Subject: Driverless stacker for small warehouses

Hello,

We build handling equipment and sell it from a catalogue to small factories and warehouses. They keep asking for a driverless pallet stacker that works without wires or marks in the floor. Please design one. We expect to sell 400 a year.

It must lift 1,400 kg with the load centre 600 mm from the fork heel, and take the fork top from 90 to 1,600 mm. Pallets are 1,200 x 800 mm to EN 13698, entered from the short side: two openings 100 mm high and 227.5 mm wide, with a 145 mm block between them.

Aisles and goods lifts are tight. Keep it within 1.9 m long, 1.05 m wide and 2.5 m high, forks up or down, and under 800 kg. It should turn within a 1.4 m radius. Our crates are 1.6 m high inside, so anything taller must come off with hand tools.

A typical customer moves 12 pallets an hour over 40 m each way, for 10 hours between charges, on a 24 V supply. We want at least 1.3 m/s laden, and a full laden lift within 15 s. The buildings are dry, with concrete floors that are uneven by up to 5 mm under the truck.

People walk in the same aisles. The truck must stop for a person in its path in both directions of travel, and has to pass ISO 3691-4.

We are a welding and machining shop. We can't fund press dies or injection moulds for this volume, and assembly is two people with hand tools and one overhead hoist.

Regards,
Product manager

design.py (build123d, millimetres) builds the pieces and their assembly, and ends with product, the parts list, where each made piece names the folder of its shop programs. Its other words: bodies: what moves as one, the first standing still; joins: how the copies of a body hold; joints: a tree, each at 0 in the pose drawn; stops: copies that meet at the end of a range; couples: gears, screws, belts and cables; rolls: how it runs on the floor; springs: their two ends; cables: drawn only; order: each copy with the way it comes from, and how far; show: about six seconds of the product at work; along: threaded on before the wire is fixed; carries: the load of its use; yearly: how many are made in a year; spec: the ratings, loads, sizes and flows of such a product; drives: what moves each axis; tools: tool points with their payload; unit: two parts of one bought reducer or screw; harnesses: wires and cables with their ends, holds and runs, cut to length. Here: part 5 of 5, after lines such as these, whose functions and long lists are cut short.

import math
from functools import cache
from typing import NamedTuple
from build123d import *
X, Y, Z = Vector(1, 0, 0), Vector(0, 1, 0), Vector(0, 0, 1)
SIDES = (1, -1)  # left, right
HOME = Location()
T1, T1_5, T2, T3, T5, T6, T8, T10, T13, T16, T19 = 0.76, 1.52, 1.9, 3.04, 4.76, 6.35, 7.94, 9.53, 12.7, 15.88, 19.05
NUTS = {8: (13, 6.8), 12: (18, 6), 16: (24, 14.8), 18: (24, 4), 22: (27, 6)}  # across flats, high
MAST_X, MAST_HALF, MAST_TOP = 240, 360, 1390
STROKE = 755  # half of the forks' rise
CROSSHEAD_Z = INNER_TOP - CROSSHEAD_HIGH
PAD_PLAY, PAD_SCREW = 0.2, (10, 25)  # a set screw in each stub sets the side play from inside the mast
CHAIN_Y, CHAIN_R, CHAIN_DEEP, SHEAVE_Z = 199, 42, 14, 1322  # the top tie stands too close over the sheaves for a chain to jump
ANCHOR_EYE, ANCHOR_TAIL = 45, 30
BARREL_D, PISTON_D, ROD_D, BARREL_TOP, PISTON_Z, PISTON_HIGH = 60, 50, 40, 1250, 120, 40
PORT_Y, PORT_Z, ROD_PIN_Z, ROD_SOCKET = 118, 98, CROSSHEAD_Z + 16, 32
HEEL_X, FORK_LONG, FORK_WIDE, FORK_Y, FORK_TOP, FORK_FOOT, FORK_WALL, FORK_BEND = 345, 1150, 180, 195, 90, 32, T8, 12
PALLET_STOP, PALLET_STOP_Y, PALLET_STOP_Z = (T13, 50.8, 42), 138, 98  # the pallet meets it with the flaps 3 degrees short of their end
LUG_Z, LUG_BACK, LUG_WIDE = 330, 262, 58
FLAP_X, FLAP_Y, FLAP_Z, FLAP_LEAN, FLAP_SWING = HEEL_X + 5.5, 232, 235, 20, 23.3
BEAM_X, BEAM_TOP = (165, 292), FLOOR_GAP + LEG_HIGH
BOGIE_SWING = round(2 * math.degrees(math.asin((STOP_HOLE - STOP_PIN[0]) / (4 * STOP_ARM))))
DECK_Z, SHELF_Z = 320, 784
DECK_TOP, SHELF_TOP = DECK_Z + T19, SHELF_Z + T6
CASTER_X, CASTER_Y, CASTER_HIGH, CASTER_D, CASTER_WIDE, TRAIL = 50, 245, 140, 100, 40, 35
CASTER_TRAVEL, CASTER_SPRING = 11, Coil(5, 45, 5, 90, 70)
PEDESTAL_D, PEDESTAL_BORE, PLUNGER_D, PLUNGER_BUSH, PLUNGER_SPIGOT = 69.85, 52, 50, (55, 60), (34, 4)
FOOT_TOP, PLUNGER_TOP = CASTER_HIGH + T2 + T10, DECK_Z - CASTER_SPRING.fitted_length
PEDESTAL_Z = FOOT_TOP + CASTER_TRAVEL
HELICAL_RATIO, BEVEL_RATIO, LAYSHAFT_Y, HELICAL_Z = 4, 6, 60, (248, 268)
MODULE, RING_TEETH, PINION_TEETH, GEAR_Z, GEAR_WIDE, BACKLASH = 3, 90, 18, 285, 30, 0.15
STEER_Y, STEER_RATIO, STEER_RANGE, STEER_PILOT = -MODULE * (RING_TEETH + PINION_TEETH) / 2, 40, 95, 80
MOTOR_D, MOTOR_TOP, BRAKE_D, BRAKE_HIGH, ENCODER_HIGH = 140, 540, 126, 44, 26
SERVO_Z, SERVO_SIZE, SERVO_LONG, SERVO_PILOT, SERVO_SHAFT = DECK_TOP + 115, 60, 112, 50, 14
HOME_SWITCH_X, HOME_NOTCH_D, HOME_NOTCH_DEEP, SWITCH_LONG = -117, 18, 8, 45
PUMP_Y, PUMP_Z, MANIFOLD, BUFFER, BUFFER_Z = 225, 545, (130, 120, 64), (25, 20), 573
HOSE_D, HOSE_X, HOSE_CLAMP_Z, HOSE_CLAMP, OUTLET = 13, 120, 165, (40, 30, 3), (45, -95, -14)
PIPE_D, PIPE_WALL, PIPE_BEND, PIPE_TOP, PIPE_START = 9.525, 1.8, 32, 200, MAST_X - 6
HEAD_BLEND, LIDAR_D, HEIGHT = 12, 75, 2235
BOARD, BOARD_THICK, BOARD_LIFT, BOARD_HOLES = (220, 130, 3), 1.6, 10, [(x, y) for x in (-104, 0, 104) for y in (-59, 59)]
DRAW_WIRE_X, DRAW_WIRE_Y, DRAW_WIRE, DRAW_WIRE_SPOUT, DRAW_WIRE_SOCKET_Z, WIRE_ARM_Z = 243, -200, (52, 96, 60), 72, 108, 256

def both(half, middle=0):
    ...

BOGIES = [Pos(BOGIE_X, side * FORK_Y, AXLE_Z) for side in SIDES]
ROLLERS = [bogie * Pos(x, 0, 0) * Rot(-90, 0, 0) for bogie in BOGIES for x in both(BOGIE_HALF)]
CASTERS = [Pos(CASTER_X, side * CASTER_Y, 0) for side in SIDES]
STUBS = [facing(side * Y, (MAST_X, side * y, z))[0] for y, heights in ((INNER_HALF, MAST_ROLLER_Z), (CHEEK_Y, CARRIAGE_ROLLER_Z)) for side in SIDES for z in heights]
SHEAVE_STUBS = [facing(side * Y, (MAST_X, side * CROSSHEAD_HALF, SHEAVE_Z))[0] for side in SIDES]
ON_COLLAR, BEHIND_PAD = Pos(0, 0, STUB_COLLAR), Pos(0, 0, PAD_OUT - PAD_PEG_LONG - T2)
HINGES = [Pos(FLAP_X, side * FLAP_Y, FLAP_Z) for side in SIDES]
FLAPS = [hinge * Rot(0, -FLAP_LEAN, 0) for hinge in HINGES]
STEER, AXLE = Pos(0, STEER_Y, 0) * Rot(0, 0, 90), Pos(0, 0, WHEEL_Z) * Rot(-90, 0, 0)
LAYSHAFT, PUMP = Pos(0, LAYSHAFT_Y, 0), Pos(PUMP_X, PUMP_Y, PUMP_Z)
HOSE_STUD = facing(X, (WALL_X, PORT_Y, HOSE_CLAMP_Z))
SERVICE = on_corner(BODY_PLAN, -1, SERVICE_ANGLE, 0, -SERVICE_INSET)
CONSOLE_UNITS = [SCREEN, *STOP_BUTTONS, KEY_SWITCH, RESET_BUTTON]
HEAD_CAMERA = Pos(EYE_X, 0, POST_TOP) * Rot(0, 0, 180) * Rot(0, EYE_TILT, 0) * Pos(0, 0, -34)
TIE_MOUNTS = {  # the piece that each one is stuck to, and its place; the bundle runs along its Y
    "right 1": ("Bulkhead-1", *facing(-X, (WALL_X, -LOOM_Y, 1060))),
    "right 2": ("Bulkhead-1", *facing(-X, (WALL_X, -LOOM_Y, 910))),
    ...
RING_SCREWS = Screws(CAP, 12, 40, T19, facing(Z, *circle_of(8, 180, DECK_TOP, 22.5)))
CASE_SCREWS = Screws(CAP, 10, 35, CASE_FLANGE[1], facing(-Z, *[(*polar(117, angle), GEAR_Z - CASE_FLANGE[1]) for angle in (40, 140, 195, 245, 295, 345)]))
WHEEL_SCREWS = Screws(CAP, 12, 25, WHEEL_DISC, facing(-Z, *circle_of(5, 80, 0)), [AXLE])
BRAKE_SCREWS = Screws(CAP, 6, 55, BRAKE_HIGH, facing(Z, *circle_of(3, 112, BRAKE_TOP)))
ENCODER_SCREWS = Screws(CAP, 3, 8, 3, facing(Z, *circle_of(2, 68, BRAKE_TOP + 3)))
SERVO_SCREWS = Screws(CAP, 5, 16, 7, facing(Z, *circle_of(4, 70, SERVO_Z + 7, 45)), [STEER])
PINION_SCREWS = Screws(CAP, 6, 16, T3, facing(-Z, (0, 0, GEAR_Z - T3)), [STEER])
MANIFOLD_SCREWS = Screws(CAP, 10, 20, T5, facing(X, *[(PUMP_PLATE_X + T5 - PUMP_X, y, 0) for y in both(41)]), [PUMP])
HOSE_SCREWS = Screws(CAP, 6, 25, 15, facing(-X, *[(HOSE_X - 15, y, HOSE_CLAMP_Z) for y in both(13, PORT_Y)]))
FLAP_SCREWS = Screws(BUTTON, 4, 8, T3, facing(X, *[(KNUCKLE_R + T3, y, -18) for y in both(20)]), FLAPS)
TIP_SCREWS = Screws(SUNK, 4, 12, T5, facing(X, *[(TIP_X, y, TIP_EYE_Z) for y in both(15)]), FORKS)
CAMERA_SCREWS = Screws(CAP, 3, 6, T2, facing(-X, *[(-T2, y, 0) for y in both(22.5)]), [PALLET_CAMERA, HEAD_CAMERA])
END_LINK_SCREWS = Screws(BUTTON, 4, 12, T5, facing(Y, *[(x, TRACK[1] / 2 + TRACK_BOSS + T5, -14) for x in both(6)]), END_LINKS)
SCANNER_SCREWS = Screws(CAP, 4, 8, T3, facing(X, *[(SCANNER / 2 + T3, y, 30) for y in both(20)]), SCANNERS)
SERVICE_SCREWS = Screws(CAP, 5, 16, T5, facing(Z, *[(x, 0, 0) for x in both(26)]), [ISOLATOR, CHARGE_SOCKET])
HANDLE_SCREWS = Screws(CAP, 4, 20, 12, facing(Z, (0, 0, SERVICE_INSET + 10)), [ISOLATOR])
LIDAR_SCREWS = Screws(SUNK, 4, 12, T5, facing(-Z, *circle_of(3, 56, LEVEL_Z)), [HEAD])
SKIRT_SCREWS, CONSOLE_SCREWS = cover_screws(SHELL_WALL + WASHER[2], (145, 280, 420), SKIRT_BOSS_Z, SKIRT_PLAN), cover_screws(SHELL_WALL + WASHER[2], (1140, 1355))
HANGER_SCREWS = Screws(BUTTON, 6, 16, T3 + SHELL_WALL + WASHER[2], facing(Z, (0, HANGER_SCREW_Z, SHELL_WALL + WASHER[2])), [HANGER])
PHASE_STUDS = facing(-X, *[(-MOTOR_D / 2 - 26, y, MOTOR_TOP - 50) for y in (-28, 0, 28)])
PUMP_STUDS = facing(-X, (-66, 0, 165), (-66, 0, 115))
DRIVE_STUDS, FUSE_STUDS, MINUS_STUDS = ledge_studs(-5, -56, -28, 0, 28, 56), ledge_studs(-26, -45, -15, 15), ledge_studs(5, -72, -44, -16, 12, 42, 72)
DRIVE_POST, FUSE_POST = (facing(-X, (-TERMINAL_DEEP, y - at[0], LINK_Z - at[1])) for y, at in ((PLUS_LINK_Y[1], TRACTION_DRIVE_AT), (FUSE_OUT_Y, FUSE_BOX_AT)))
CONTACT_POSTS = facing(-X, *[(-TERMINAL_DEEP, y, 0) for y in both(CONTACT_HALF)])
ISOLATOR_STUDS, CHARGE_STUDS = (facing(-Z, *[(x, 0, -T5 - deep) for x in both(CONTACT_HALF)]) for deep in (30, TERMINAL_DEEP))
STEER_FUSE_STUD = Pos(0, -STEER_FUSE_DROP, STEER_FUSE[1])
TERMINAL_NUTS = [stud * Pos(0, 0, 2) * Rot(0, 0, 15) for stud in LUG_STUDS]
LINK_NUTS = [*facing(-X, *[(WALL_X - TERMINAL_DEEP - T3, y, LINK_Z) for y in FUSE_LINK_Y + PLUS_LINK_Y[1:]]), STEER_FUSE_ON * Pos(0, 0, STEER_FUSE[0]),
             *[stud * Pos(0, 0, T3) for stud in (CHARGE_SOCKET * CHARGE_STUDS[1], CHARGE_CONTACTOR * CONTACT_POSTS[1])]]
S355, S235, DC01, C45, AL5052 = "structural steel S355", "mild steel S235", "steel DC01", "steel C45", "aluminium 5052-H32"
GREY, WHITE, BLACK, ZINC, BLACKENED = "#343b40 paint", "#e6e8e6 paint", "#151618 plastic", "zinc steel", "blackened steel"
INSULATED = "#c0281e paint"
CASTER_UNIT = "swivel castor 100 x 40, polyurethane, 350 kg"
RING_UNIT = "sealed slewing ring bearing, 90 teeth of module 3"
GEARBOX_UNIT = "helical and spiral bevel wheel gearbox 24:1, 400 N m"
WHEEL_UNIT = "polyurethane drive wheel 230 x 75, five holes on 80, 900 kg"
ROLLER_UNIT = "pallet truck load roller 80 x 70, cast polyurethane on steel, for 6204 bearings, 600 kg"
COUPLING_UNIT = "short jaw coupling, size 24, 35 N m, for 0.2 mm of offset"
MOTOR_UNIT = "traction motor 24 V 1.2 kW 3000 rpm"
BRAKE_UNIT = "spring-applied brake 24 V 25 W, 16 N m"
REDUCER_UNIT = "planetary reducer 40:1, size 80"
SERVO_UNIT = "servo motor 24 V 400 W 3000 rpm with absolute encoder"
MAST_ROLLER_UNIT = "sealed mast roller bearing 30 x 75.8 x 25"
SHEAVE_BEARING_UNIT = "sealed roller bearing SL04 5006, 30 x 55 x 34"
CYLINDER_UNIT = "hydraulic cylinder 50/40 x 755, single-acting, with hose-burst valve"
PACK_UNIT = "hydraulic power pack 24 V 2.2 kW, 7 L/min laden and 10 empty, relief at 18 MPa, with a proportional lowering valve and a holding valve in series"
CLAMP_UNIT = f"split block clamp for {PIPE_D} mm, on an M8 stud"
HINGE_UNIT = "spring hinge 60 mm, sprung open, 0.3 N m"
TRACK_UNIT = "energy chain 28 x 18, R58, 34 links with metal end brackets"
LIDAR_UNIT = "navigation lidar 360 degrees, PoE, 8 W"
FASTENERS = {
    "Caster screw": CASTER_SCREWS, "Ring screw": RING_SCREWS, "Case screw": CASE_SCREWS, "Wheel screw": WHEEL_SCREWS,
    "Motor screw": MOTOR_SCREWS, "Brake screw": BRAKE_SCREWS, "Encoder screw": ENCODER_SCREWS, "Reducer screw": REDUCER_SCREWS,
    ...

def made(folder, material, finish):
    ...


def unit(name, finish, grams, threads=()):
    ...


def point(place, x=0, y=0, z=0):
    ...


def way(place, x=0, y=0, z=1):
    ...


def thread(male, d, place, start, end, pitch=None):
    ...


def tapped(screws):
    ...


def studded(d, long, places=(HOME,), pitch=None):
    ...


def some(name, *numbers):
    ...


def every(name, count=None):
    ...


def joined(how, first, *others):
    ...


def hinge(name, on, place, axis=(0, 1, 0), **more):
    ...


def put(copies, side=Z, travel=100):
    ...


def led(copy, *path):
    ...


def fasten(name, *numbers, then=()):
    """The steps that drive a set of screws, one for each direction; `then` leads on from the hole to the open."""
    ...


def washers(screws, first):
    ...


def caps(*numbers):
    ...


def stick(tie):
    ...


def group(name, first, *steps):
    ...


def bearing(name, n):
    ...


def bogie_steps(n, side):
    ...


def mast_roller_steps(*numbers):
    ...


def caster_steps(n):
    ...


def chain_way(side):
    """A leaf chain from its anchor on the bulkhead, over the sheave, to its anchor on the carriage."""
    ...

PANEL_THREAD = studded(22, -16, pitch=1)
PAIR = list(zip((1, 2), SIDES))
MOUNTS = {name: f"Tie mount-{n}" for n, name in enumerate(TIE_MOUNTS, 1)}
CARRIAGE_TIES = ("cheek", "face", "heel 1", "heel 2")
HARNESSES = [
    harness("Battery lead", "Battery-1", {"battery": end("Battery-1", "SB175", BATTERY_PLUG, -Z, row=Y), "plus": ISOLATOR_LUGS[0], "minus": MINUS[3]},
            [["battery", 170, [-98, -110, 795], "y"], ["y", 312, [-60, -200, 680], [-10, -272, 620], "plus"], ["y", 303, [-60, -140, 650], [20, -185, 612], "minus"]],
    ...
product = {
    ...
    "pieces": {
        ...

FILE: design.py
        "Hoist boss": made("hoist_boss", S355, GREY),
        "Hoist plug": {**unit("blanking plug for a 17.5 mm hole", "black rubber", 3), "material": "rubber EPDM"},
        "Console hanger": made("console_hanger", S235, GREY),
        "Console arm": made("console_arm", S235, GREY),
        "Skirt boss": made("skirt_boss", S235, GREY),
        "Pedestal": made("pedestal", S355, GREY),
        "Pedestal foot": made("pedestal_foot", S355, GREY),
        "Caster plunger": made("caster_plunger", S355, GREY),
        "Plunger bush": unit("PTFE-lined steel bush ISO 3547 50x55x60", "steel", 185),
        "Caster spring": made("caster_spring", "spring steel", BLACKENED),
        "Guide pin": unit("spring pin ISO 8752 8x24", BLACKENED, 6),
        "Bumper stay": made("bumper_stay", S235, GREY),
        "Cover rail": made("cover_rail", S235, GREY),
        "Rear rail": made("rear_rail", S235, GREY),
        "Battery guide": made("battery_guide", S235, GREY),
        "Battery stop": made("battery_stop", S235, GREY),
        "Battery runner": made("battery_runner", "acetal (POM)", "#e6e0cc plastic"),
        "Rocker": made("rocker", S355, ZINC),
        "Rocker bush": unit("PTFE-lined steel bush ISO 3547 20x23x10", "steel", 7),
        "Roller axle": made("roller_axle", C45, BLACKENED),
        "Rocker pivot": made("rocker_pivot", C45, BLACKENED),
        "Roller hub": unit(ROLLER_UNIT, "steel", 1060),
        "Roller tyre": unit(ROLLER_UNIT, "#b5483c plastic", 135),
        "Bearing spacer": made("bearing_spacer", S235, "steel"),
        "Roller bearing inner": {"bought": "BEARING 6204"},
        "Roller bearing outer": {"bought": "BEARING 6204"},
        "Roller shim": unit("support washer DIN 988 20x28x2", "steel", 5),
        "Axle pin": unit("spring pin ISO 8752 4x36", BLACKENED, 2),
        "Pivot pin": unit("spring pin ISO 8752 6x45", BLACKENED, 7),
        "Stop pin": unit("spring pin ISO 8752 6x24", BLACKENED, 3),
        "Caster shim": made("caster_shim", DC01, ZINC),
        "Caster plate": unit(CASTER_UNIT, ZINC, 1100),
        "Caster fork": unit(CASTER_UNIT, ZINC, 700),
        "Caster wheel": unit(CASTER_UNIT, "#b5483c plastic", 1000),
        "Slewing ring inner": unit(RING_UNIT, "steel", 2500, tapped(RING_SCREWS)),
        "Slewing ring gear": unit(RING_UNIT, "steel", 5300, tapped(CASE_SCREWS)),
        "Gear case": unit(GEARBOX_UNIT, "#2b2f33 paint", 13000),
        "Input pinion": unit(GEARBOX_UNIT, "steel", 250),
        "Coupling hub": unit(COUPLING_UNIT, "aluminium", 105),
        "Coupling spider": unit(COUPLING_UNIT, "#d9772b plastic", 18),
        "Layshaft": unit(GEARBOX_UNIT, "steel", 1300),
        "Wheel shaft": unit(GEARBOX_UNIT, "steel", 3100, tapped(WHEEL_SCREWS)),
        "Wheel taper bearing": unit(GEARBOX_UNIT, "steel", 220),
        "Wheel lip seal": unit(GEARBOX_UNIT, BLACK, 25),
        "Wheel centre": unit(WHEEL_UNIT, "#2b2f33 paint", 4300),
        "Drive tyre": unit(WHEEL_UNIT, "#b5483c plastic", 1450),
        "Traction stator": unit(MOTOR_UNIT, "aluminium", 9500, tapped(BRAKE_SCREWS) + studded(8, 16, PHASE_STUDS)),
        "Traction rotor": unit(MOTOR_UNIT, "steel", 4300),
        "Motor bearing": unit(MOTOR_UNIT, "steel", 105),
        "Brake": unit(BRAKE_UNIT, ZINC, 2600, tapped(ENCODER_SCREWS)),
        "Brake disc": unit(BRAKE_UNIT, BLACKENED, 250),
        "Traction encoder": unit("magnetic shaft-end encoder, 1024 lines, with two isolated outputs: 5 V on its lead, 24 V on an M8 socket", BLACK, 150),
        "Reducer case": unit(REDUCER_UNIT, "aluminium", 1700, tapped(SERVO_SCREWS)),
        "Reducer output": unit(REDUCER_UNIT, "steel", 950, tapped(PINION_SCREWS)),
        "Reducer sun": unit(REDUCER_UNIT, "steel", 120),
        "Servo stator": unit(SERVO_UNIT, "black paint", 1000),
        "Servo rotor": unit(SERVO_UNIT, "steel", 380),
        "Steering pinion": made("steering_pinion", "alloy steel 42CrMo4", BLACKENED),
        "Pinion key": unit("parallel key DIN 6885 A 6x6x22", "steel", 6),
        "Pinion washer": made("pinion_washer", S235, ZINC),
        "Inner rail": made("inner_rail", S355, GREY),
        "Top tie": made("top_tie", S355, GREY),
        "Lower tie": made("lower_tie", S355, GREY),
        "Crosshead": made("crosshead", S355, GREY),
        "Roller stub": made("roller_stub", S355, GREY),
        "Mast roller inner": unit(MAST_ROLLER_UNIT, "steel", 160),
        "Mast roller outer": unit(MAST_ROLLER_UNIT, "steel", 540),
        "Pad shim": made("pad_shim", DC01, ZINC),
        "Pad screw": {"bought": f"ISO4026 M{PAD_SCREW[0]}x{PAD_SCREW[1]}"},
        "Thrust pad": made("thrust_pad", "PA6", "#e6e0cc plastic"),
        "Sheave stub": made("sheave_stub", "alloy steel 42CrMo4", BLACKENED),
        "Stub pin": unit("spring pin ISO 8752 8x40", BLACKENED, 10),
        "Sheave spacer": made("sheave_spacer", S235, ZINC),
        "Sheave": made("sheave", "alloy steel 42CrMo4", BLACKENED),
        "Sheave bearing inner": unit(SHEAVE_BEARING_UNIT, "steel", 150),
        "Sheave bearing outer": unit(SHEAVE_BEARING_UNIT, "steel", 200),
        "Sheave washer": made("sheave_washer", S235, ZINC),
        "Anchor bracket": made("anchor_bracket", S355, GREY),
        "Chain anchor": unit("anchor bolt M16 with pin for leaf chain BL544", BLACKENED, 210, studded(16, ANCHOR_TAIL + ANCHOR_EYE, [Pos(0, 0, -ANCHOR_TAIL)])),
        "Anchor nut": {"bought": "ISO4032 M16"},
        "Cylinder barrel": unit(CYLINDER_UNIT, "black paint", 11500),
        "Cylinder rod": unit(CYLINDER_UNIT, "chrome", 11700),
        "Rod pin": unit("spring pin ISO 8752 8x40", BLACKENED, 10),
        "Stay shim": made("stay_shim", S235, ZINC),
        "Cylinder stay": made("cylinder_stay", S235, GREY),
        "Rail cap": made("rail_cap", S355, GREY),
        "Guard": made("guard", DC01, GREY),
        "Guard pillar": made("guard_pillar", S235, ZINC),
        "Rating plate": made("rating_plate", AL5052, "aluminium"),
        "Face plate": made("face_plate", S355, GREY),
        "Carriage rim": made("carriage_rim", S235, GREY),
        "Carriage cheek": made("carriage_cheek", S355, GREY),
        "Heel bar": made("heel_bar", S355, GREY),
        "Pallet stop": made("pallet_stop", S355, GREY),
        "Chain lug": made("chain_lug", S355, GREY),
        "Fork": made("fork", S355, GREY),
        "Fork stiffener": made("fork_stiffener", S355, GREY),
        "Fork doubler": made("fork_doubler", S355, GREY),
        "Nose plate": made("nose_plate", S355, GREY),
        "Nose band": made("nose_band", S355, GREY),
        "Conduit": made("conduit", S235, GREY),
        "Pallet flap": made("pallet_flap", "stainless steel 304", "stainless steel"),
        "Hinge fixed leaf": unit(HINGE_UNIT, "stainless steel", 70),
        "Hinge moving leaf": unit(HINGE_UNIT, "stainless steel", 45, tapped(FLAP_SCREWS)),
        "Proximity switch": unit("inductive proximity switch M12x1, flush, 4 mm, 24 V PNP, with lead", "nickel", 30, studded(12, SWITCH_LONG - 5, pitch=1)),
        "Flap switch": unit("inductive proximity switch M18x1, flush, 8 mm on all metals, 24 V PNP, with lead", "nickel", 55, studded(18, SWITCH_LONG - 5, pitch=1)),
        "Flap switch nut": unit("sensor nut M18x1", "nickel", 7, [thread(False, 18, HOME, 0, NUTS[18][1], 1)]),
        "Switch nut": {"bought": "ISO4035 M12x1"},
        "Tip sensor": unit("photoelectric fork-tip sensor 24 V PNP with indicator", "#cfe06a plastic", 70, tapped(TIP_SCREWS)),
        "Camera": unit("3D depth camera, USB, 5 V 3 W", "aluminium", 75, tapped(CAMERA_SCREWS)),
        "Camera bracket": made("camera_bracket", DC01, GREY),
        "Junction box": unit("sensor junction box 4 x M8 to M12, 24 V", BLACK, 160),
        "Energy chain": unit(TRACK_UNIT, BLACK, 280),
        "Energy chain end": unit(TRACK_UNIT, "aluminium", 28, tapped(END_LINK_SCREWS)),
        "Track bracket": made("track_bracket", S235, GREY),
        "Track arm": made("track_arm", S235, GREY),
        "Height encoder": unit("draw-wire encoder 2 m, CANopen Safety, 24 V", "#2b2f33 paint", 600),
        "Wire arm": made("wire_arm", S235, GREY),
        "Wire eye": unit("draw-wire end fitting M6", "stainless steel", 10, studded(6, 10)),
        "Manifold": unit(PACK_UNIT, "aluminium", 3800, tapped(MANIFOLD_SCREWS)),
        "Oil tank": unit(PACK_UNIT, "#e6e0cc plastic", 3400),
        "Pump motor": unit(PACK_UNIT, "black paint", 8500, studded(8, 16, PUMP_STUDS)),
        "Lowering valve": unit(PACK_UNIT, BLACK, 450),
        "Holding valve": unit(PACK_UNIT, BLACK, 450),
        "Lift pipe": made("lift_pipe", S235, ZINC),
        "Pump plate": made("pump_plate", S235, ZINC),
        "Pump mount": unit("rubber-metal mount 25 x 20, M8 male and female", "black rubber", 35, studded(8, -10) + [thread(False, 8, Pos(0, 0, BUFFER[1]), 0, -9)]),
        "Hose clamp base": unit(CLAMP_UNIT, BLACK, 45, tapped(HOSE_SCREWS) + studded(8, 10, HOSE_STUD)),
        "Hose clamp cap": unit(CLAMP_UNIT, BLACK, 14),
        "Battery": unit("LiFePO4 battery 24 V 180 Ah in a steel case, with a 200 A main fuse, protection board (BMS) and thermistors", "#24456e paint", 60000),
        "Battery strap": made("battery_strap", S235, ZINC),
        "Traction drive": unit("traction and pump controller 24 V, 150 A inverter and 200 A chopper, key input with precharge, CANopen, two-channel STO, brake output", "aluminium", 2200, studded(8, 16, DRIVE_STUDS + DRIVE_POST)),
        "Steering drive": unit("servo drive 24 V 20 A, key input, CANopen Safety, two-channel STO", "aluminium", 450),
        "Converter": unit("isolated DC-DC converter 24 V to 24 V 200 W with remote on", "aluminium", 500),
        "Fuse box": unit("fuse box 32 V with fuses 175 A, 100 A, 10 A and 3 A", BLACK, 450, studded(8, 16, FUSE_STUDS + FUSE_POST)),

        "Minus bar": unit("insulated bus bar 250 A, six M8 studs", BLACK, 420, studded(8, 16, MINUS_STUDS)),
        "Contactor": unit("DC contactor 200 A with mirror contact, coil 24 V 8 W", BLACK, 480, studded(8, 16, CONTACT_POSTS)),
        "Fuse link": made("fuse_link", "copper", INSULATED),
        "Plus link": made("plus_link", "copper", INSULATED),
        "Charge link": made("charge_link", "copper", INSULATED),
        "Steering fuse": unit("terminal fuse 30 A on its holder for an M8 stud", BLACK, 70, studded(8, 16, [STEER_FUSE_STUD])),
        "Terminal cap": {**unit("insulating cap for an M8 terminal", "black rubber", 2), "material": "rubber EPDM"},
        "Link nut": {"bought": "ISO4032 M8"},
        "Terminal nut": {"bought": "ISO4032 M8"},
        "Service bracket": made("service_bracket", S235, ZINC),
        "Isolator": unit("rotary battery isolator switch 48 V 250 A", BLACK, 260, tapped(SERVICE_SCREWS) + tapped(HANDLE_SCREWS) + studded(8, 16, ISOLATOR_STUDS)),
        "Isolator handle": unit("wing handle for a 10 mm square spindle", BLACK, 30),
        "Charge socket": unit("charging socket 100 A with two pilot contacts and a plug switch", BLACK, 280, tapped(SERVICE_SCREWS) + studded(8, 16, CHARGE_STUDS)),
        "Charge cap": {**unit("dust cap for the charging socket", "black rubber", 16), "material": "rubber EPDM"},
        "Electronics panel": made("electronics_panel", AL5052, "aluminium"),
        "Panel spacer": unit("spacer sleeve 6.6 x 14 x 10", "aluminium", 3),
        "Controller": unit("navigation controller 24 V 40 W with Wi-Fi, CAN, USB and PoE", "#2b2f33 paint", 1500),
        "Safety controller": unit("two-channel safety controller 24 V with speed monitor and CANopen Safety", "#e3c01c plastic", 420),
        "Interface board": made("interface_board", "FR4", "green"),
        "Board standoff": unit("hexagon standoff M3 x 10, male and female", "brass", 2, [thread(True, 3, HOME, -BOARD_LIFT, -BOARD_LIFT - 6), thread(False, 3, HOME, 0, -7)]),
        "Cable bush": {**unit("push-in cable grommet for a 32 mm hole", "black rubber", 4), "material": "rubber EPDM"},
        "Battery grommet": {**unit("push-in cable grommet for a 72 mm hole", "black rubber", 10), "material": "rubber EPDM"},
        "Tie mount": unit("self-adhesive cable tie mount 20 x 20", BLACK, 1.5),
        "Skirt": made("skirt", "ABS", BLACK),
        "Console": made("console", "ABS", BLACK),
        "Console band": made("console_band", S235, ZINC),
        "Lower cover": made("lower_cover", DC01, "#b9bcb8 paint"),
        "Upper cover": made("upper_cover", DC01, WHITE),
        "Cover washer": {"bought": "ISO7089 M6"},
        "Light strip": unit("self-adhesive amber LED strip 24 V 5 W with socket", "#ffa03c plastic", 110),
        "Screen": unit("touch screen 4.3 inch, 24 V 5 W, CAN, for a 22 mm hole", "#bcd6ee plastic", 300, PANEL_THREAD),
        "Stop button": unit("emergency stop button 40 mm, two NC contacts, 24 V", "#c0281e plastic", 45, PANEL_THREAD),
        "Key switch": unit("key switch 22 mm, 24 V", "chrome", 50, PANEL_THREAD),
        "Reset button": unit("push button 22 mm, 24 V", "#2f62b5 plastic", 30, PANEL_THREAD),
        "Panel nut": unit("panel nut M22x1", "nickel", 10, [thread(False, 22, HOME, 0, NUTS[22][1], 1)]),
        "Bumper plate": made("bumper_plate", S235, GREY),
        "Bumper rim": made("bumper_rim", S235, GREY),
        "Bumper lug": made("bumper_lug", S235, GREY),
        "Safety edge": unit("self-adhesive rubber safety edge 25 x 46, 8k2, with socket", "black rubber", 900),
        "Scanner": unit("safety laser scanner 270 degrees, four switched field sets with warning field, 24 V 4 W", BLACK, 250, tapped(SCANNER_SCREWS)),
        "Scanner bracket": made("scanner_bracket", S235, GREY),
        "Post": made("post", S235, GREY),
        "Post flange": made("post_flange", S355, GREY),
        "Post gusset": made("post_gusset", S355, GREY),
        "Head plate": made("head_plate", S355, GREY),
        "Post dowel": unit("spring pin ISO 8752 6x16", BLACKENED, 2),
        "Head shell": made("head_shell", "ABS", "#3a4045 plastic"),
        "Lidar pillar": made("lidar_pillar", "aluminium 6061-T6", "aluminium"),
        "Levelling stud": unit("threaded stud M6x20", ZINC, 4, [thread(True, 6, HOME, -10, 10)]),
        "Levelling spring": made("levelling_spring", "spring steel", BLACKENED),
        "Levelling plate": made("levelling_plate", AL5052, "aluminium"),
        "Lidar base": unit(LIDAR_UNIT, "aluminium", 280, tapped(LIDAR_SCREWS)),
        "Lidar hood": unit(LIDAR_UNIT, BLACK, 170),
        "Eye bracket": made("eye_bracket", DC01, GREY),
        "Status lamp": unit("green LED dome lamp 24 V 2 W with socket", "#52f0a0 plastic", 90),
        "Sounder": unit("sounder 24 V 3 W with socket", "#d8dad8 plastic", 140),
        "Antenna": unit("Wi-Fi antenna with M12 stud and SMA socket", BLACK, 45, studded(12, -T10 - 3)),
        **{name: {"bought": f"{screws.standard} M{screws.d}x{screws.length}"} for name, screws in FASTENERS.items()},
    },
    "bodies": {
        "frame": ["Cross beam-1"],
        "steer": ["Slewing ring gear-1", "Gear case-1", *every("Wheel taper bearing", 2), "Wheel lip seal-1", *every("Case screw")],
        "traction": ["Wheel shaft-1", "Wheel centre-1", "Drive tyre-1", *every("Wheel screw")],
        "layshaft": ["Layshaft-1"],
        "traction rotor": ["Traction rotor-1", "Input pinion-1", "Brake disc-1", *every("Coupling hub", 2), "Coupling spider-1"],
        "steering pinion": ["Reducer output-1", "Steering pinion-1", "Pinion key-1", "Pinion washer-1", "Pinion screw-1"],
        "steering rotor": ["Servo rotor-1", "Reducer sun-1"],
        "mast": [*every("Inner rail", 2), "Top tie-1", "Lower tie-1", "Crosshead-1", "Cylinder rod-1", "Rod pin-1", *every("Sheave screw"),
                 *[copy for name in ("Roller stub", "Mast roller inner", "Pad screw", "Pad shim", "Thrust pad") for copy in every(name, 4)],
                 *[copy for name in ("Sheave stub", "Stub pin", "Sheave spacer", "Sheave bearing inner", "Sheave washer") for copy in every(name, 2)]],
        "carriage": ["Face plate-1", "Carriage rim-1", "Heel bar-1", "Camera-1", "Camera bracket-1", "Junction box-1", "Track arm-1", "Wire arm-1", "Wire eye-1", *every("Fork stiffener", 4),
                     "Energy chain end-2", *some("End link screw", 3, 4), *[MOUNTS[name] for name in CARRIAGE_TIES],
                     *[copy for name in ("Carriage cheek", "Fork doubler", "Pallet stop", "Flap switch", "Flap switch nut", "Chain lug", "Fork", "Nose plate", "Nose band", "Conduit", "Hinge fixed leaf", "Tip sensor", "Camera screw") for copy in every(name, 2)],
                     *[copy for name in ("Roller stub", "Mast roller inner", "Pad screw", "Pad shim", "Thrust pad", "Anchor nut") for copy in some(name, 5, 6, 7, 8)],
                     *some("Chain anchor", 3, 4),
                     *[copy for name in ("Hinge", "Tip", "Camera bracket", "Junction", "Track arm", "Wire arm") for copy in every(f"{name} screw")]],
        **{f"mast roller {n}": [f"Mast roller outer-{n}"] for n in range(1, 9)},
        **{f"sheave {n}": [f"Sheave-{n}", f"Sheave bearing outer-{n}"] for n in (1, 2)},
        **{f"flap {n}": [f"Pallet flap-{n}", f"Hinge moving leaf-{n}", *some("Flap screw", 2 * n - 1, 2 * n)] for n in (1, 2)},
        **{f"bogie {n}": [*[copy for name in ("Rocker", "Rocker bush", "Roller axle", "Bearing spacer") for copy in some(name, 2 * n - 1, 2 * n)],
                          *[copy for name in ("Roller bearing inner", "Roller shim", "Axle pin") for copy in some(name, *range(4 * n - 3, 4 * n + 1))]] for n in (1, 2)},
        **{f"roller {n}": [f"Roller hub-{n}", f"Roller tyre-{n}", *some("Roller bearing outer", 2 * n - 1, 2 * n)] for n in range(1, 5)},
        **{f"plunger {n}": [*[f"{name}-{n}" for name in ("Caster plunger", "Pedestal foot", "Caster shim", "Caster plate")], *some("Caster screw", *range(4 * n - 3, 4 * n + 1))] for n in (1, 2)},
        **{f"caster {n}": [f"Caster fork-{n}"] for n in (1, 2)},
        **{f"caster wheel {n}": [f"Caster wheel-{n}"] for n in (1, 2)},
    },
    "joins": [
        # MAG fillet welds, the cover rails from inside only, the plungers from under their feet. The legs' bevels are filled, and the noses' seams dressed flush.
        # The forks are welded through, and the toes on their tops ground; their hand-ground bevels are left square
        *joined("weld", "Cross beam-1", *every("Leg", 2), *every("Outer rail", 2), *every("Side plate", 2), "Bulkhead-1"),
        *joined("weld", "Bulkhead-1", *every("Side plate", 2), "Deck-1", "Shelf-1", "Roof-1"),
        *joined("weld", "Deck-1", *every("Pedestal", 2), *every("Cover rail", 2), "Rear rail-1", "Bumper stay-1"),
        *joined("weld", "Gear guard floor-1", "Gear guard-1", *every("Gear guard sleeve", 3)),
        *joined("weld", "Roof-1", *every("Hoist boss", 2), "Console hanger-1"),
        *joined("weld", "Bumper stay-1", *every("Skirt boss", 2)),
        *joined("weld", "Shelf-1", *every("Battery guide", 2), "Battery stop-1", *every("Cover rail", 2), "Rear rail-1"),
        *joined("weld", "Crosshead-1", "Top tie-1"),
        *joined("weld", "Face plate-1", "Carriage rim-1", "Heel bar-1", *every("Fork doubler", 2), *every("Carriage cheek", 2), *every("Chain lug", 2), *every("Fork", 2), *every("Fork stiffener", 4), *every("Pallet stop", 2)),
        *joined("weld", "Bumper plate-1", "Bumper rim-1", *every("Bumper lug", 2)),
        *joined("weld", "Post-1", "Post flange-1", "Head plate-1", *every("Post gusset", 2)),
        *joined("weld", "Post flange-1", *every("Post gusset", 2)),
        *[join for n in (1, 2) for join in (
            *joined("weld", f"Side plate-{n}", f"Outer rail-{n}", "Deck-1", "Shelf-1", "Roof-1", f"Cover rail-{n}"),
            *joined("weld", f"Leg-{n}", *some("Leg cheek", 2 * n - 1, 2 * n)),
            *joined("weld", f"Cover rail-{n}", f"Console arm-{n}"),
            *joined("weld", f"Caster plunger-{n}", f"Pedestal foot-{n}"),
            *joined("press", f"Pedestal-{n}", f"Plunger bush-{n}", f"Guide pin-{n}"),
            *joined("press", f"Stub pin-{n}", "Crosshead-1", f"Sheave stub-{n}"),
            *joined("weld", f"Inner rail-{n}", "Top tie-1", "Lower tie-1", *some("Roller stub", 2 * n - 1, 2 * n)),
            *joined("weld", f"Carriage cheek-{n}", "Heel bar-1", f"Chain lug-{n}", *some("Roller stub", 2 * n + 3, 2 * n + 4)),
            *joined("weld", f"Fork-{n}", f"Nose plate-{n}", f"Nose band-{n}", f"Fork doubler-{n}", f"Conduit-{n}", *some("Fork stiffener", 2 * n - 1, 2 * n)),
            *joined("weld", f"Nose plate-{n}", f"Nose band-{n}"),
            *joined("press", f"Sheave-{n}", f"Sheave bearing outer-{n}"),
            *joined("press", f"Sheave stub-{n}", f"Sheave bearing inner-{n}"),
        )],
        *[join for n in range(1, 9) for join in (
            *joined("press", f"Roller stub-{n}", f"Mast roller inner-{n}", f"Thrust pad-{n}"),
            *joined("press", f"Roller hub-{(n + 1) // 2}", f"Roller bearing outer-{n}"),
            *joined("press", f"Axle pin-{n}", f"Roller axle-{(n + 1) // 2}", f"Rocker-{2 * ((n - 1) // 4) + 2 - n % 2}"),
        )],
        *[join for n in range(1, 5) for join in (
            *joined("press", f"Pivot pin-{n}", f"Leg cheek-{n}", f"Rocker pivot-{(n + 1) // 2}"),
            *joined("press", f"Rocker-{n}", f"Rocker bush-{n}"),
            *joined("press", f"Stop pin-{n}", f"Leg cheek-{n}"),
        )],
        *joined("press", "Rod pin-1", "Crosshead-1", "Cylinder rod-1"),
        *joined("press", "Coupling hub-1", "Input pinion-1"),
        *joined("press", "Coupling hub-2", "Traction rotor-1"),
        *joined("crimp", "Lift pipe-1", "Cylinder barrel-1"),  # the elbow's cutting ring
        *joined("press", "Roof-1", *every("Post dowel", 2), *every("Hoist plug", 2)),
        *joined("press", "Post flange-1", *every("Post dowel", 2)),
        *joined("press", "Deck-1", *some("Cable bush", 1, 2, 3, 4)),
        *joined("press", "Shelf-1", *some("Cable bush", 5, 6), "Battery grommet-1"),
        *joined("press", "Bulkhead-1", *some("Cable bush", 7, 8, 9)),
        *joined("press", "Head plate-1", "Cable bush-10"),
        *joined("press", "Charge socket-1", "Charge cap-1"),
        *[[nut, f"Terminal cap-{n}", "press"] for n, nut in enumerate(every("Terminal nut", len(TERMINAL_NUTS)) + every("Link nut", len(LINK_NUTS)), 1)],
        *[[copy, MOUNTS[name], "glue"] for name, (copy, _) in TIE_MOUNTS.items()],
        *joined("glue", "Guard-1", *every("Rating plate", 2)),
        *joined("glue", "Skirt-1", *every("Light strip", 2)),
        *joined("glue", "Bumper rim-1", "Safety edge-1"),
    ],
    "joints": [
        hinge("steer", "frame", Pos(0, 0, GEAR_Z + GEAR_WIDE / 2), Z, range=both(STEER_RANGE)),
        hinge("traction", "steer", AXLE),
        {"name": "lift", "type": "slide", "on": "frame", "moves": "mast", "at": [MAST_X, 0, CROSSHEAD_Z], "axis": Z, "range": [0, STROKE]},
        {"name": "carriage", "type": "slide", "on": "mast", "moves": "carriage", "at": [MAST_X, 0, LUG_Z], "axis": Z, "range": [0, STROKE]},
        hinge("layshaft", "steer", LAYSHAFT * Pos(0, 0, HELICAL_Z[0]), Z),
        hinge("traction rotor", "frame", Pos(0, 0, MOTOR_TOP), Z),
        hinge("steering pinion", "frame", STEER * Pos(0, 0, DECK_TOP), Z),
        hinge("steering rotor", "frame", STEER * Pos(0, 0, SERVO_Z), Z),
        *[hinge(f"mast roller {n}", "mast" if n < 5 else "carriage", stub * ON_COLLAR) for n, stub in enumerate(STUBS, 1)],
        *[hinge(f"sheave {n}", "mast", stub * ON_COLLAR) for n, stub in enumerate(SHEAVE_STUBS, 1)],
        *[hinge(f"flap {n}", "carriage", place, range=[0, FLAP_SWING], holds_by=[f"Hinge fixed leaf-{n}", f"Hinge moving leaf-{n}"]) for n, place in enumerate(HINGES, 1)],
        *[hinge(f"bogie {n}", "frame", place, range=both(BOGIE_SWING)) for n, place in enumerate(BOGIES, 1)],  # they follow sills and dips in the floor
        *[hinge(f"roller {n}", f"bogie {(n + 1) // 2}", place) for n, place in enumerate(ROLLERS, 1)],
        *[{"name": f"plunger {n}", "type": "slide", "on": "frame", "moves": f"plunger {n}", "at": point(place, z=PEDESTAL_Z + PLUNGER_BUSH[1] / 2), "axis": Z, "range": both(CASTER_TRAVEL)} for n, place in enumerate(CASTERS, 1)],
        *[hinge(f"caster {n}", f"plunger {n}", place * Pos(0, 0, CASTER_HIGH - 20), Z) for n, place in enumerate(CASTERS, 1)],
        *[hinge(f"caster wheel {n}", f"caster {n}", place * Pos(-TRAIL, 0, CASTER_D / 2)) for n, place in enumerate(CASTERS, 1)],
    ],
    "stops": [
        *[{"joint": "lift", "at": end, "between": ["Cylinder rod-1", "Cylinder barrel-1"]} for end in (0, STROKE)],
        *[{"joint": f"flap {n}", "at": end, "between": [f"Pallet flap-{n}", "Face plate-1"]} for n in (1, 2) for end in (0, FLAP_SWING)],
        *[{"joint": f"bogie {n}", "at": end, "between": [f"Rocker-{2 * n}", f"Stop pin-{2 * n}"]} for n in (1, 2) for end in both(BOGIE_SWING)],
        *[{"joint": f"plunger {n}", "at": -CASTER_TRAVEL, "between": [f"Caster plunger-{n}", f"Guide pin-{n}"]} for n in (1, 2)],
        *[{"joint": f"plunger {n}", "at": CASTER_TRAVEL, "between": [f"Pedestal foot-{n}", f"Pedestal-{n}"]} for n in (1, 2)],
    ],
    "springs": [{"copy": f"Caster spring-{n}", "from": ["frame", point(place, z=DECK_Z)], "to": [f"plunger {n}", point(place, z=PLUNGER_TOP)]} for n, place in enumerate(CASTERS, 1)],
    "couples": [
        {"follows": "carriage", "drive": "lift", "ratio": 1, "cable": True},  # two leaf chains
        {"follows": "steering pinion", "drive": "steer", "ratio": -RING_TEETH / PINION_TEETH, "between": ["Steering pinion-1", "Slewing ring gear-1"]},
        {"follows": "steering rotor", "drive": "steering pinion", "ratio": STEER_RATIO, "between": ["Reducer sun-1", "Reducer output-1"], "unit": True},
        {"follows": "layshaft", "drive": "traction", "ratio": BEVEL_RATIO, "between": ["Layshaft-1", "Wheel shaft-1"], "unit": True},
        {"follows": "traction rotor", "drive": "layshaft", "ratio": -HELICAL_RATIO, "between": ["Input pinion-1", "Layshaft-1"], "unit": True},  # the steering angle adds to this turn
    ],
    "drives": [
        {"joint": "steer", "by": ["Servo stator-1", "Servo rotor-1"], "rated": 150, "peak": 200, "speed": 90},  # set by the current limit, under what the motor and 200:1 give
        {"joint": "traction", "by": ["Traction stator-1", "Traction rotor-1"], "rated": 85, "peak": 190, "speed": 750, "brake": True, "with": "steer"},
        {"joint": "lift", "by": ["Cylinder barrel-1", "Cylinder rod-1"], "rated": 31400, "peak": 35300, "speed": 85, "brake": True},  # 16 and 18 MPa, speed when empty; the brake is the shut valves
    ],
    "tools": [{"on": "Face plate-1", "at": [HEEL_X + PALLET_STOP[0] + 600, 0, FORK_TOP], "payload_kg": 1400}],
    "rolls": {"along": [1, 0, 0], "driven_by": "traction",
              "wheels": [["traction", "Drive tyre-1"], *[[f"roller {n}", f"Roller tyre-{n}"] for n in range(1, 5)], *[[f"caster wheel {n}", f"Caster wheel-{n}"] for n in (1, 2)]]},
    "cables": [
        *[{"d": CHAIN_DEEP, "finish": BLACKENED, "through": chain_way(side)} for side in SIDES],  # leaf chains BL544, 67 kN each, their links
        {"d": 1, "finish": "stainless steel", "through": [["frame", [DRAW_WIRE_X, DRAW_WIRE_Y, BEAM_TOP + DRAW_WIRE_SPOUT], Z], ["carriage", [DRAW_WIRE_X, DRAW_WIRE_Y, WIRE_ARM_Z - 14], Z]]},
    ],
    "harnesses": HARNESSES,
    "order": [
        # Chassis weldment
        group("roof", "Roof-1", put([*every("Hoist boss", 2), "Console hanger-1"], -Z)),
        group("chassis", "Cross beam-1", put(every("Leg", 2), X), put(some("Leg cheek", 1, 3), -Y), put(some("Leg cheek", 2, 4), Y), put(every("Outer rail", 2)), put(every("Side plate", 2), -X),
              put("Bulkhead-1", -X), put("Deck-1", -X), put("Shelf-1", -X), put([*every("Battery guide", 2), "Battery stop-1"]), put(every("Pedestal", 2), -Z), put("Bumper stay-1", -Z), put(every("Skirt boss", 2), -X),
              put("Cover rail-1", Y), put("Cover rail-2", -Y), put("Console arm-1", -Y), put("Console arm-2", Y), put("Rear rail-1", -X), put("@roof", Z, 200)),
        {"put": ["@chassis"]},
        # Cylinder and its pipe
        put(some("Cable bush", 1, 2, 3, 4, 5, 6)), put(some("Cable bush", 7, 8, 9), -X), put("Battery grommet-1", -Z), put("Hose clamp base-1", -X),
        put(["Cylinder barrel-1", "Cylinder rod-1"]), put("Lift pipe-1", -X, 400),
        # What comes from below, while the bare chassis is on its stand
        group("drive", ["Gear case-1", "Input pinion-1", "Layshaft-1", "Wheel shaft-1", *every("Wheel taper bearing", 2), "Wheel lip seal-1"], put("Coupling hub-1"), put("Coupling spider-1"),
              put(["Slewing ring inner-1", "Slewing ring gear-1"]), *fasten("Case screw"), put(["Wheel centre-1", "Drive tyre-1"], -Y, 200), *fasten("Wheel screw")),
        put("@drive", -Z, 340), *fasten("Ring screw"),
        *[step for n, side in PAIR for step in bogie_steps(n, side)],
        # Height encoder and guard
        put("Height encoder-1"), *fasten("Draw wire screw"),
        put(some("Guard pillar", 1, 2), X), *fasten("Pillar screw", 1, 2),
        put("Guard-1", X), *fasten("Guard screw", 1, 2), put(every("Rating plate", 2), X),
        # Carriage
        *[group(f"fork {n}", f"Fork-{n}", put(f"Conduit-{n}", -Z), put(some("Fork stiffener", 2 * n - 1, 2 * n), -Z), put(f"Fork doubler-{n}", -Z), put(f"Nose plate-{n}", X), put(f"Nose band-{n}", -Z)) for n in (1, 2)],
        group("carriage weldment", "Face plate-1", put("@fork 1", X), put("@fork 2", X), put(every("Pallet stop", 2), X), put("Heel bar-1", -X), put("Carriage rim-1", -X, 150), put(every("Carriage cheek", 2), -X), put(every("Chain lug", 2), -X, 150),
              put(some("Roller stub", 5, 6), Y), put(some("Roller stub", 7, 8), -Y)),
        group("pallet camera", "Camera bracket-1", put("Camera-1", X), *fasten("Camera screw", 1, 2)),
        group("track", ["Energy chain-1", *every("Energy chain end", 2)], put("Track arm-1", Y), *fasten("End link screw", 3, 4)),
        group("carriage", "@carriage weldment", *mast_roller_steps(5, 6, 7, 8),
              put(every("Tip sensor", 2), -Z), *fasten("Tip screw"),
              put(every("Flap switch", 2), -X), put(every("Flap switch nut", 2), -X),
              *[put([f"Hinge fixed leaf-{n}", f"Hinge moving leaf-{n}"], X) for n in (1, 2)], *fasten("Hinge screw"), put(every("Pallet flap", 2), way(FLAPS[0], 1, 0, 0)), *fasten("Flap screw"),
              put("@pallet camera", -X), *fasten("Camera bracket screw"), put("Junction box-1", -X), *fasten("Junction screw"),
              put(some("Anchor nut", 5, 7)), put(some("Chain anchor", 3, 4)), put(some("Anchor nut", 6, 8), -Z, 40),
              *map(stick, CARRIAGE_TIES), put("@track", -X), *fasten("Track arm screw"), put("Wire arm-1", -X), *fasten("Wire arm screw"), put("Wire eye-1", -Z, 20)),
        # Inner mast
        group("mast weldment", "Top tie-1", put("Crosshead-1", -Z), put(every("Inner rail", 2), -Z), put("Lower tie-1", -X),
              put(some("Roller stub", 1, 2), Y), put(some("Roller stub", 3, 4), -Y)),
        *[group(f"sheave {n}", f"Sheave-{n}", put(bearing("Sheave bearing", n), side * Y)) for n, side in PAIR],
        group("mast", "@mast weldment", *mast_roller_steps(1, 2, 3, 4),
              *[step for n, side in PAIR for step in (led(f"Sheave stub-{n}", side * Y * 62, -Z * 120, -side * Y * 40, X * 100), put(f"Stub pin-{n}", X), led(f"Sheave spacer-{n}", side * Y * 42, X * 100))],
              *[step for n, side in PAIR for step in (led(f"@sheave {n}", side * Y * 38, -Z * 120), put(f"Sheave washer-{n}", side * Y, 15))], *fasten("Sheave screw"),
              put("@carriage", -Z, 1100)),
        put("@mast", Z, 1400), put("Rod pin-1", X), put(every("Rail cap", 2)), *fasten("Rail cap screw"),
        *[led(copy, Y * 124, X * 200) for copy in ("Stay shim-1", "Cylinder stay-1")], *fasten("Stay screw"),
        put(every("Anchor bracket", 2), X, 200), *fasten("Anchor screw"),
        put(some("Anchor nut", 1, 3)), put(some("Chain anchor", 1, 2), Z, 70), put(some("Anchor nut", 2, 4), -Z, 40),  # the chains are pinned on here and evened by the nuts
        led("Track bracket-1", Z * 110, X * 200), *fasten("Track bracket screw"), *fasten("End link screw", 1, 2, then=(Z * 120, X * 200)),
        *[led(f"Guard pillar-{n}", Z * 60, X * 200) for n in (3, 4)], *fasten("Pillar screw", 3, 4), *fasten("Guard screw", 3, 4),
        put("Proximity switch-2", -X), put("Switch nut-2", -X),
        # Power parts. The terminal nuts and their caps come with the units, and are taken off again for the cable lugs
        put(["Traction drive-1", "Steering drive-1", "Converter-1", "Fuse box-1", "Minus bar-1", *every("Contactor", 2)], -X), *fasten("Power screw"),
        put(["Fuse link-1", "Plus link-1"], -X), put("Steering fuse-1", -X), put(every("Link nut", 5), -X), put(some("Terminal nut", 15, 25), -X),
        *[{"put": every(name, 14), "path": [Z * 18, -X * 200]} for name in ("Terminal nut", "Terminal cap")], *caps(15, *range(25, 31)),
        *[stick(name) for name in TIE_MOUNTS if name not in CARRIAGE_TIES],
        # Motors
        group("traction motor", ["Traction stator-1", "Traction rotor-1", *every("Motor bearing", 2)], put(["Brake-1", "Brake disc-1"]), *fasten("Brake screw"), put("Traction encoder-1"), *fasten("Encoder screw"), put(some("Terminal nut", 22, 23, 24), -X),
              *caps(22, 23, 24), put("Coupling hub-2", -Z)),
        led("@traction motor", Z * 70, Vector(-300, 400, 0)), *fasten("Motor screw", then=(Z * 280, -X * 400)),
        group("steering gearmotor", ["Reducer case-1", "Reducer output-1", "Reducer sun-1"], put("Pinion key-1", Y), put("Steering pinion-1", -Z), put("Pinion washer-1", -Z), *fasten("Pinion screw"),
              put(["Servo stator-1", "Servo rotor-1"]), *fasten("Servo screw")),
        led("@steering gearmotor", Z * 80, -X * 400), *fasten("Reducer screw", then=(Z * 250, -X * 400)),
        put("Proximity switch-1"), put("Switch nut-1"), put("Grease nipple-1"),
        # The gears are meshed and greased in the open; then come their guard and the casters
        group("gear guard", "Gear guard floor-1", put(every("Gear guard sleeve", 3)), put("Gear guard-1")),
        put("@gear guard", -Z, 330), *fasten("Gear guard screw"),
        *caster_steps(1), *caster_steps(2),
        # Power pack, isolator and charging socket
        group("power pack", ["Manifold-1", "Oil tank-1", "Pump motor-1", "Lowering valve-1", "Holding valve-1"], put("Pump plate-1", X), *fasten("Manifold screw"), put(some("Terminal nut", 16, 17), -X), *caps(16, 17)),
        put(every("Pump mount", 4), -X), put("@power pack", -X, 400), *fasten("Buffer screw"),
        put("Hose clamp cap-1", -Z, 260), *fasten("Hose screw", then=(Y * 45, -Z * 260)),
        group("service", "Service bracket-1", put(["Isolator-1", "Charge socket-1", "Contactor-3"], way(SERVICE, z=-1)), *fasten("Service screw"), *fasten("Charge contactor screw"), put("Charge link-1", way(SERVICE, z=-1)),
              put(some("Terminal nut", 18, 19, 20, 21) + some("Link nut", 6, 7), way(SERVICE, z=-1)), *caps(18, 19, 20, 21, 31, 32)),
        put("@service", Z, 30), *fasten("Service foot screw", then=(Z * 260, -X * 400)),
        # Electronics
        group("panel", "Electronics panel-1", put(["Controller-1", "Safety controller-1", *every("Board standoff", 6)], -X), *fasten("Control screw"), put("Interface board-1", -X), *fasten("Board screw")),
        put(every("Panel spacer", 4), -X), led("@panel", -X * 120, -Z * 200, -X * 300), *fasten("Panel screw"),
        # Post and head
        group("post", "Post flange-1", put("Post-1"), put(every("Post gusset", 2)), put("Head plate-1")),
        put("@post"), put(every("Post dowel", 2)), put("Cable bush-10"), *fasten("Post screw", then=(Z * 80, X * 300)), put(every("Antenna", 2)),
        put(["Status lamp-1", "Sounder-1"], -Y), *fasten("Lamp screw"), *fasten("Sounder screw"),
        group("head camera", "Eye bracket-1", put("Camera-2", way(HEAD_CAMERA, 1, 0, 0)), *fasten("Camera screw", 3, 4)),
        put("@head camera", -Z), *fasten("Eye bracket screw"),
        put(every("Levelling stud", 3)), put(every("Lidar pillar", 3)), put(every("Levelling spring", 3)), put("Head shell-1", Z, 220), *fasten("Head screw"),
        group("lidar", "Levelling plate-1", put(["Lidar base-1", "Lidar hood-1"]), *fasten("Lidar screw")),
        put("@lidar"), *fasten("Level screw"),
        # Bumper
        group("bumper weldment", "Bumper plate-1", put("Bumper rim-1"), put(every("Bumper lug", 2))),
        group("bumper", "@bumper weldment", put("Safety edge-1", -X, 450), put(every("Scanner bracket", 2)), *fasten("Scanner foot screw"), put(every("Scanner", 2)), *fasten("Scanner screw")),
        put("@bumper", -Z, 150), *fasten("Bumper screw"), *fasten("Bumper stay screw"),
        # Battery and covers
        put(every("Battery runner", 2)), *fasten("Runner screw"),
        put("Battery-1", -X, 400), put(every("Battery strap", 2), -X, 400), *fasten("Strap foot screw"), *fasten("Strap head screw"),
        group("skirt", "Skirt-1", put("Light strip-1", Y - X), put("Light strip-2", -Y - X)),
        put("@skirt", -X, 400), *washers(SKIRT_SCREWS, 1), *fasten("Skirt screw"),
        group("console", "Console-1", put("Console band-1", X, 350), *[step for n, (copy, place) in enumerate(zip(["Screen-1", *every("Stop button", 2), "Key switch-1", "Reset button-1"], CONSOLE_UNITS), 1)
                                        for step in (put(copy, way(place)), put(f"Panel nut-{n}", way(place, z=-1), 50))]),
        put("@console", -X, 400), *washers(CONSOLE_SCREWS, 9), *fasten("Console screw"), *washers(HANGER_SCREWS, 13), *fasten("Hanger screw"),
        put("Lower cover-1", -X, 400), *fasten("Lower cover screw"), put(["Isolator handle-1", "Charge cap-1"], way(SERVICE)), *fasten("Handle screw"),
        put("Upper cover-1", -X, 400), *fasten("Upper cover screw"), put(every("Hoist plug", 2)),
    ],
    "show": [
        {"move": {"traction": 360}, "seconds": 1.2},
        {"move": {"flap 1": FLAP_LEAN, "flap 2": FLAP_LEAN}, "seconds": 0.3},
        {"move": {"lift": STROKE}, "seconds": 2},
        {"move": {"lift": 60}, "seconds": 1.3},
        {"move": {"traction": 0}, "seconds": 1.2},
        {"move": {"steer": 90}, "seconds": 0.8},
    ],
    "carries": [{"on": every("Fork", 2), "newtons": 13730}],
    "spec": {"size": [1725, 950, HEIGHT], "grams": 680000, "volts": 24, "run_hours": 10,
             "flows": [{"of": "oil", "bar": 180, "in": [HOSE_X, PORT_Y, PIPE_TOP - 3], "out": [MAST_X, 0, PISTON_Z - 4], "bore": 5}]},
}
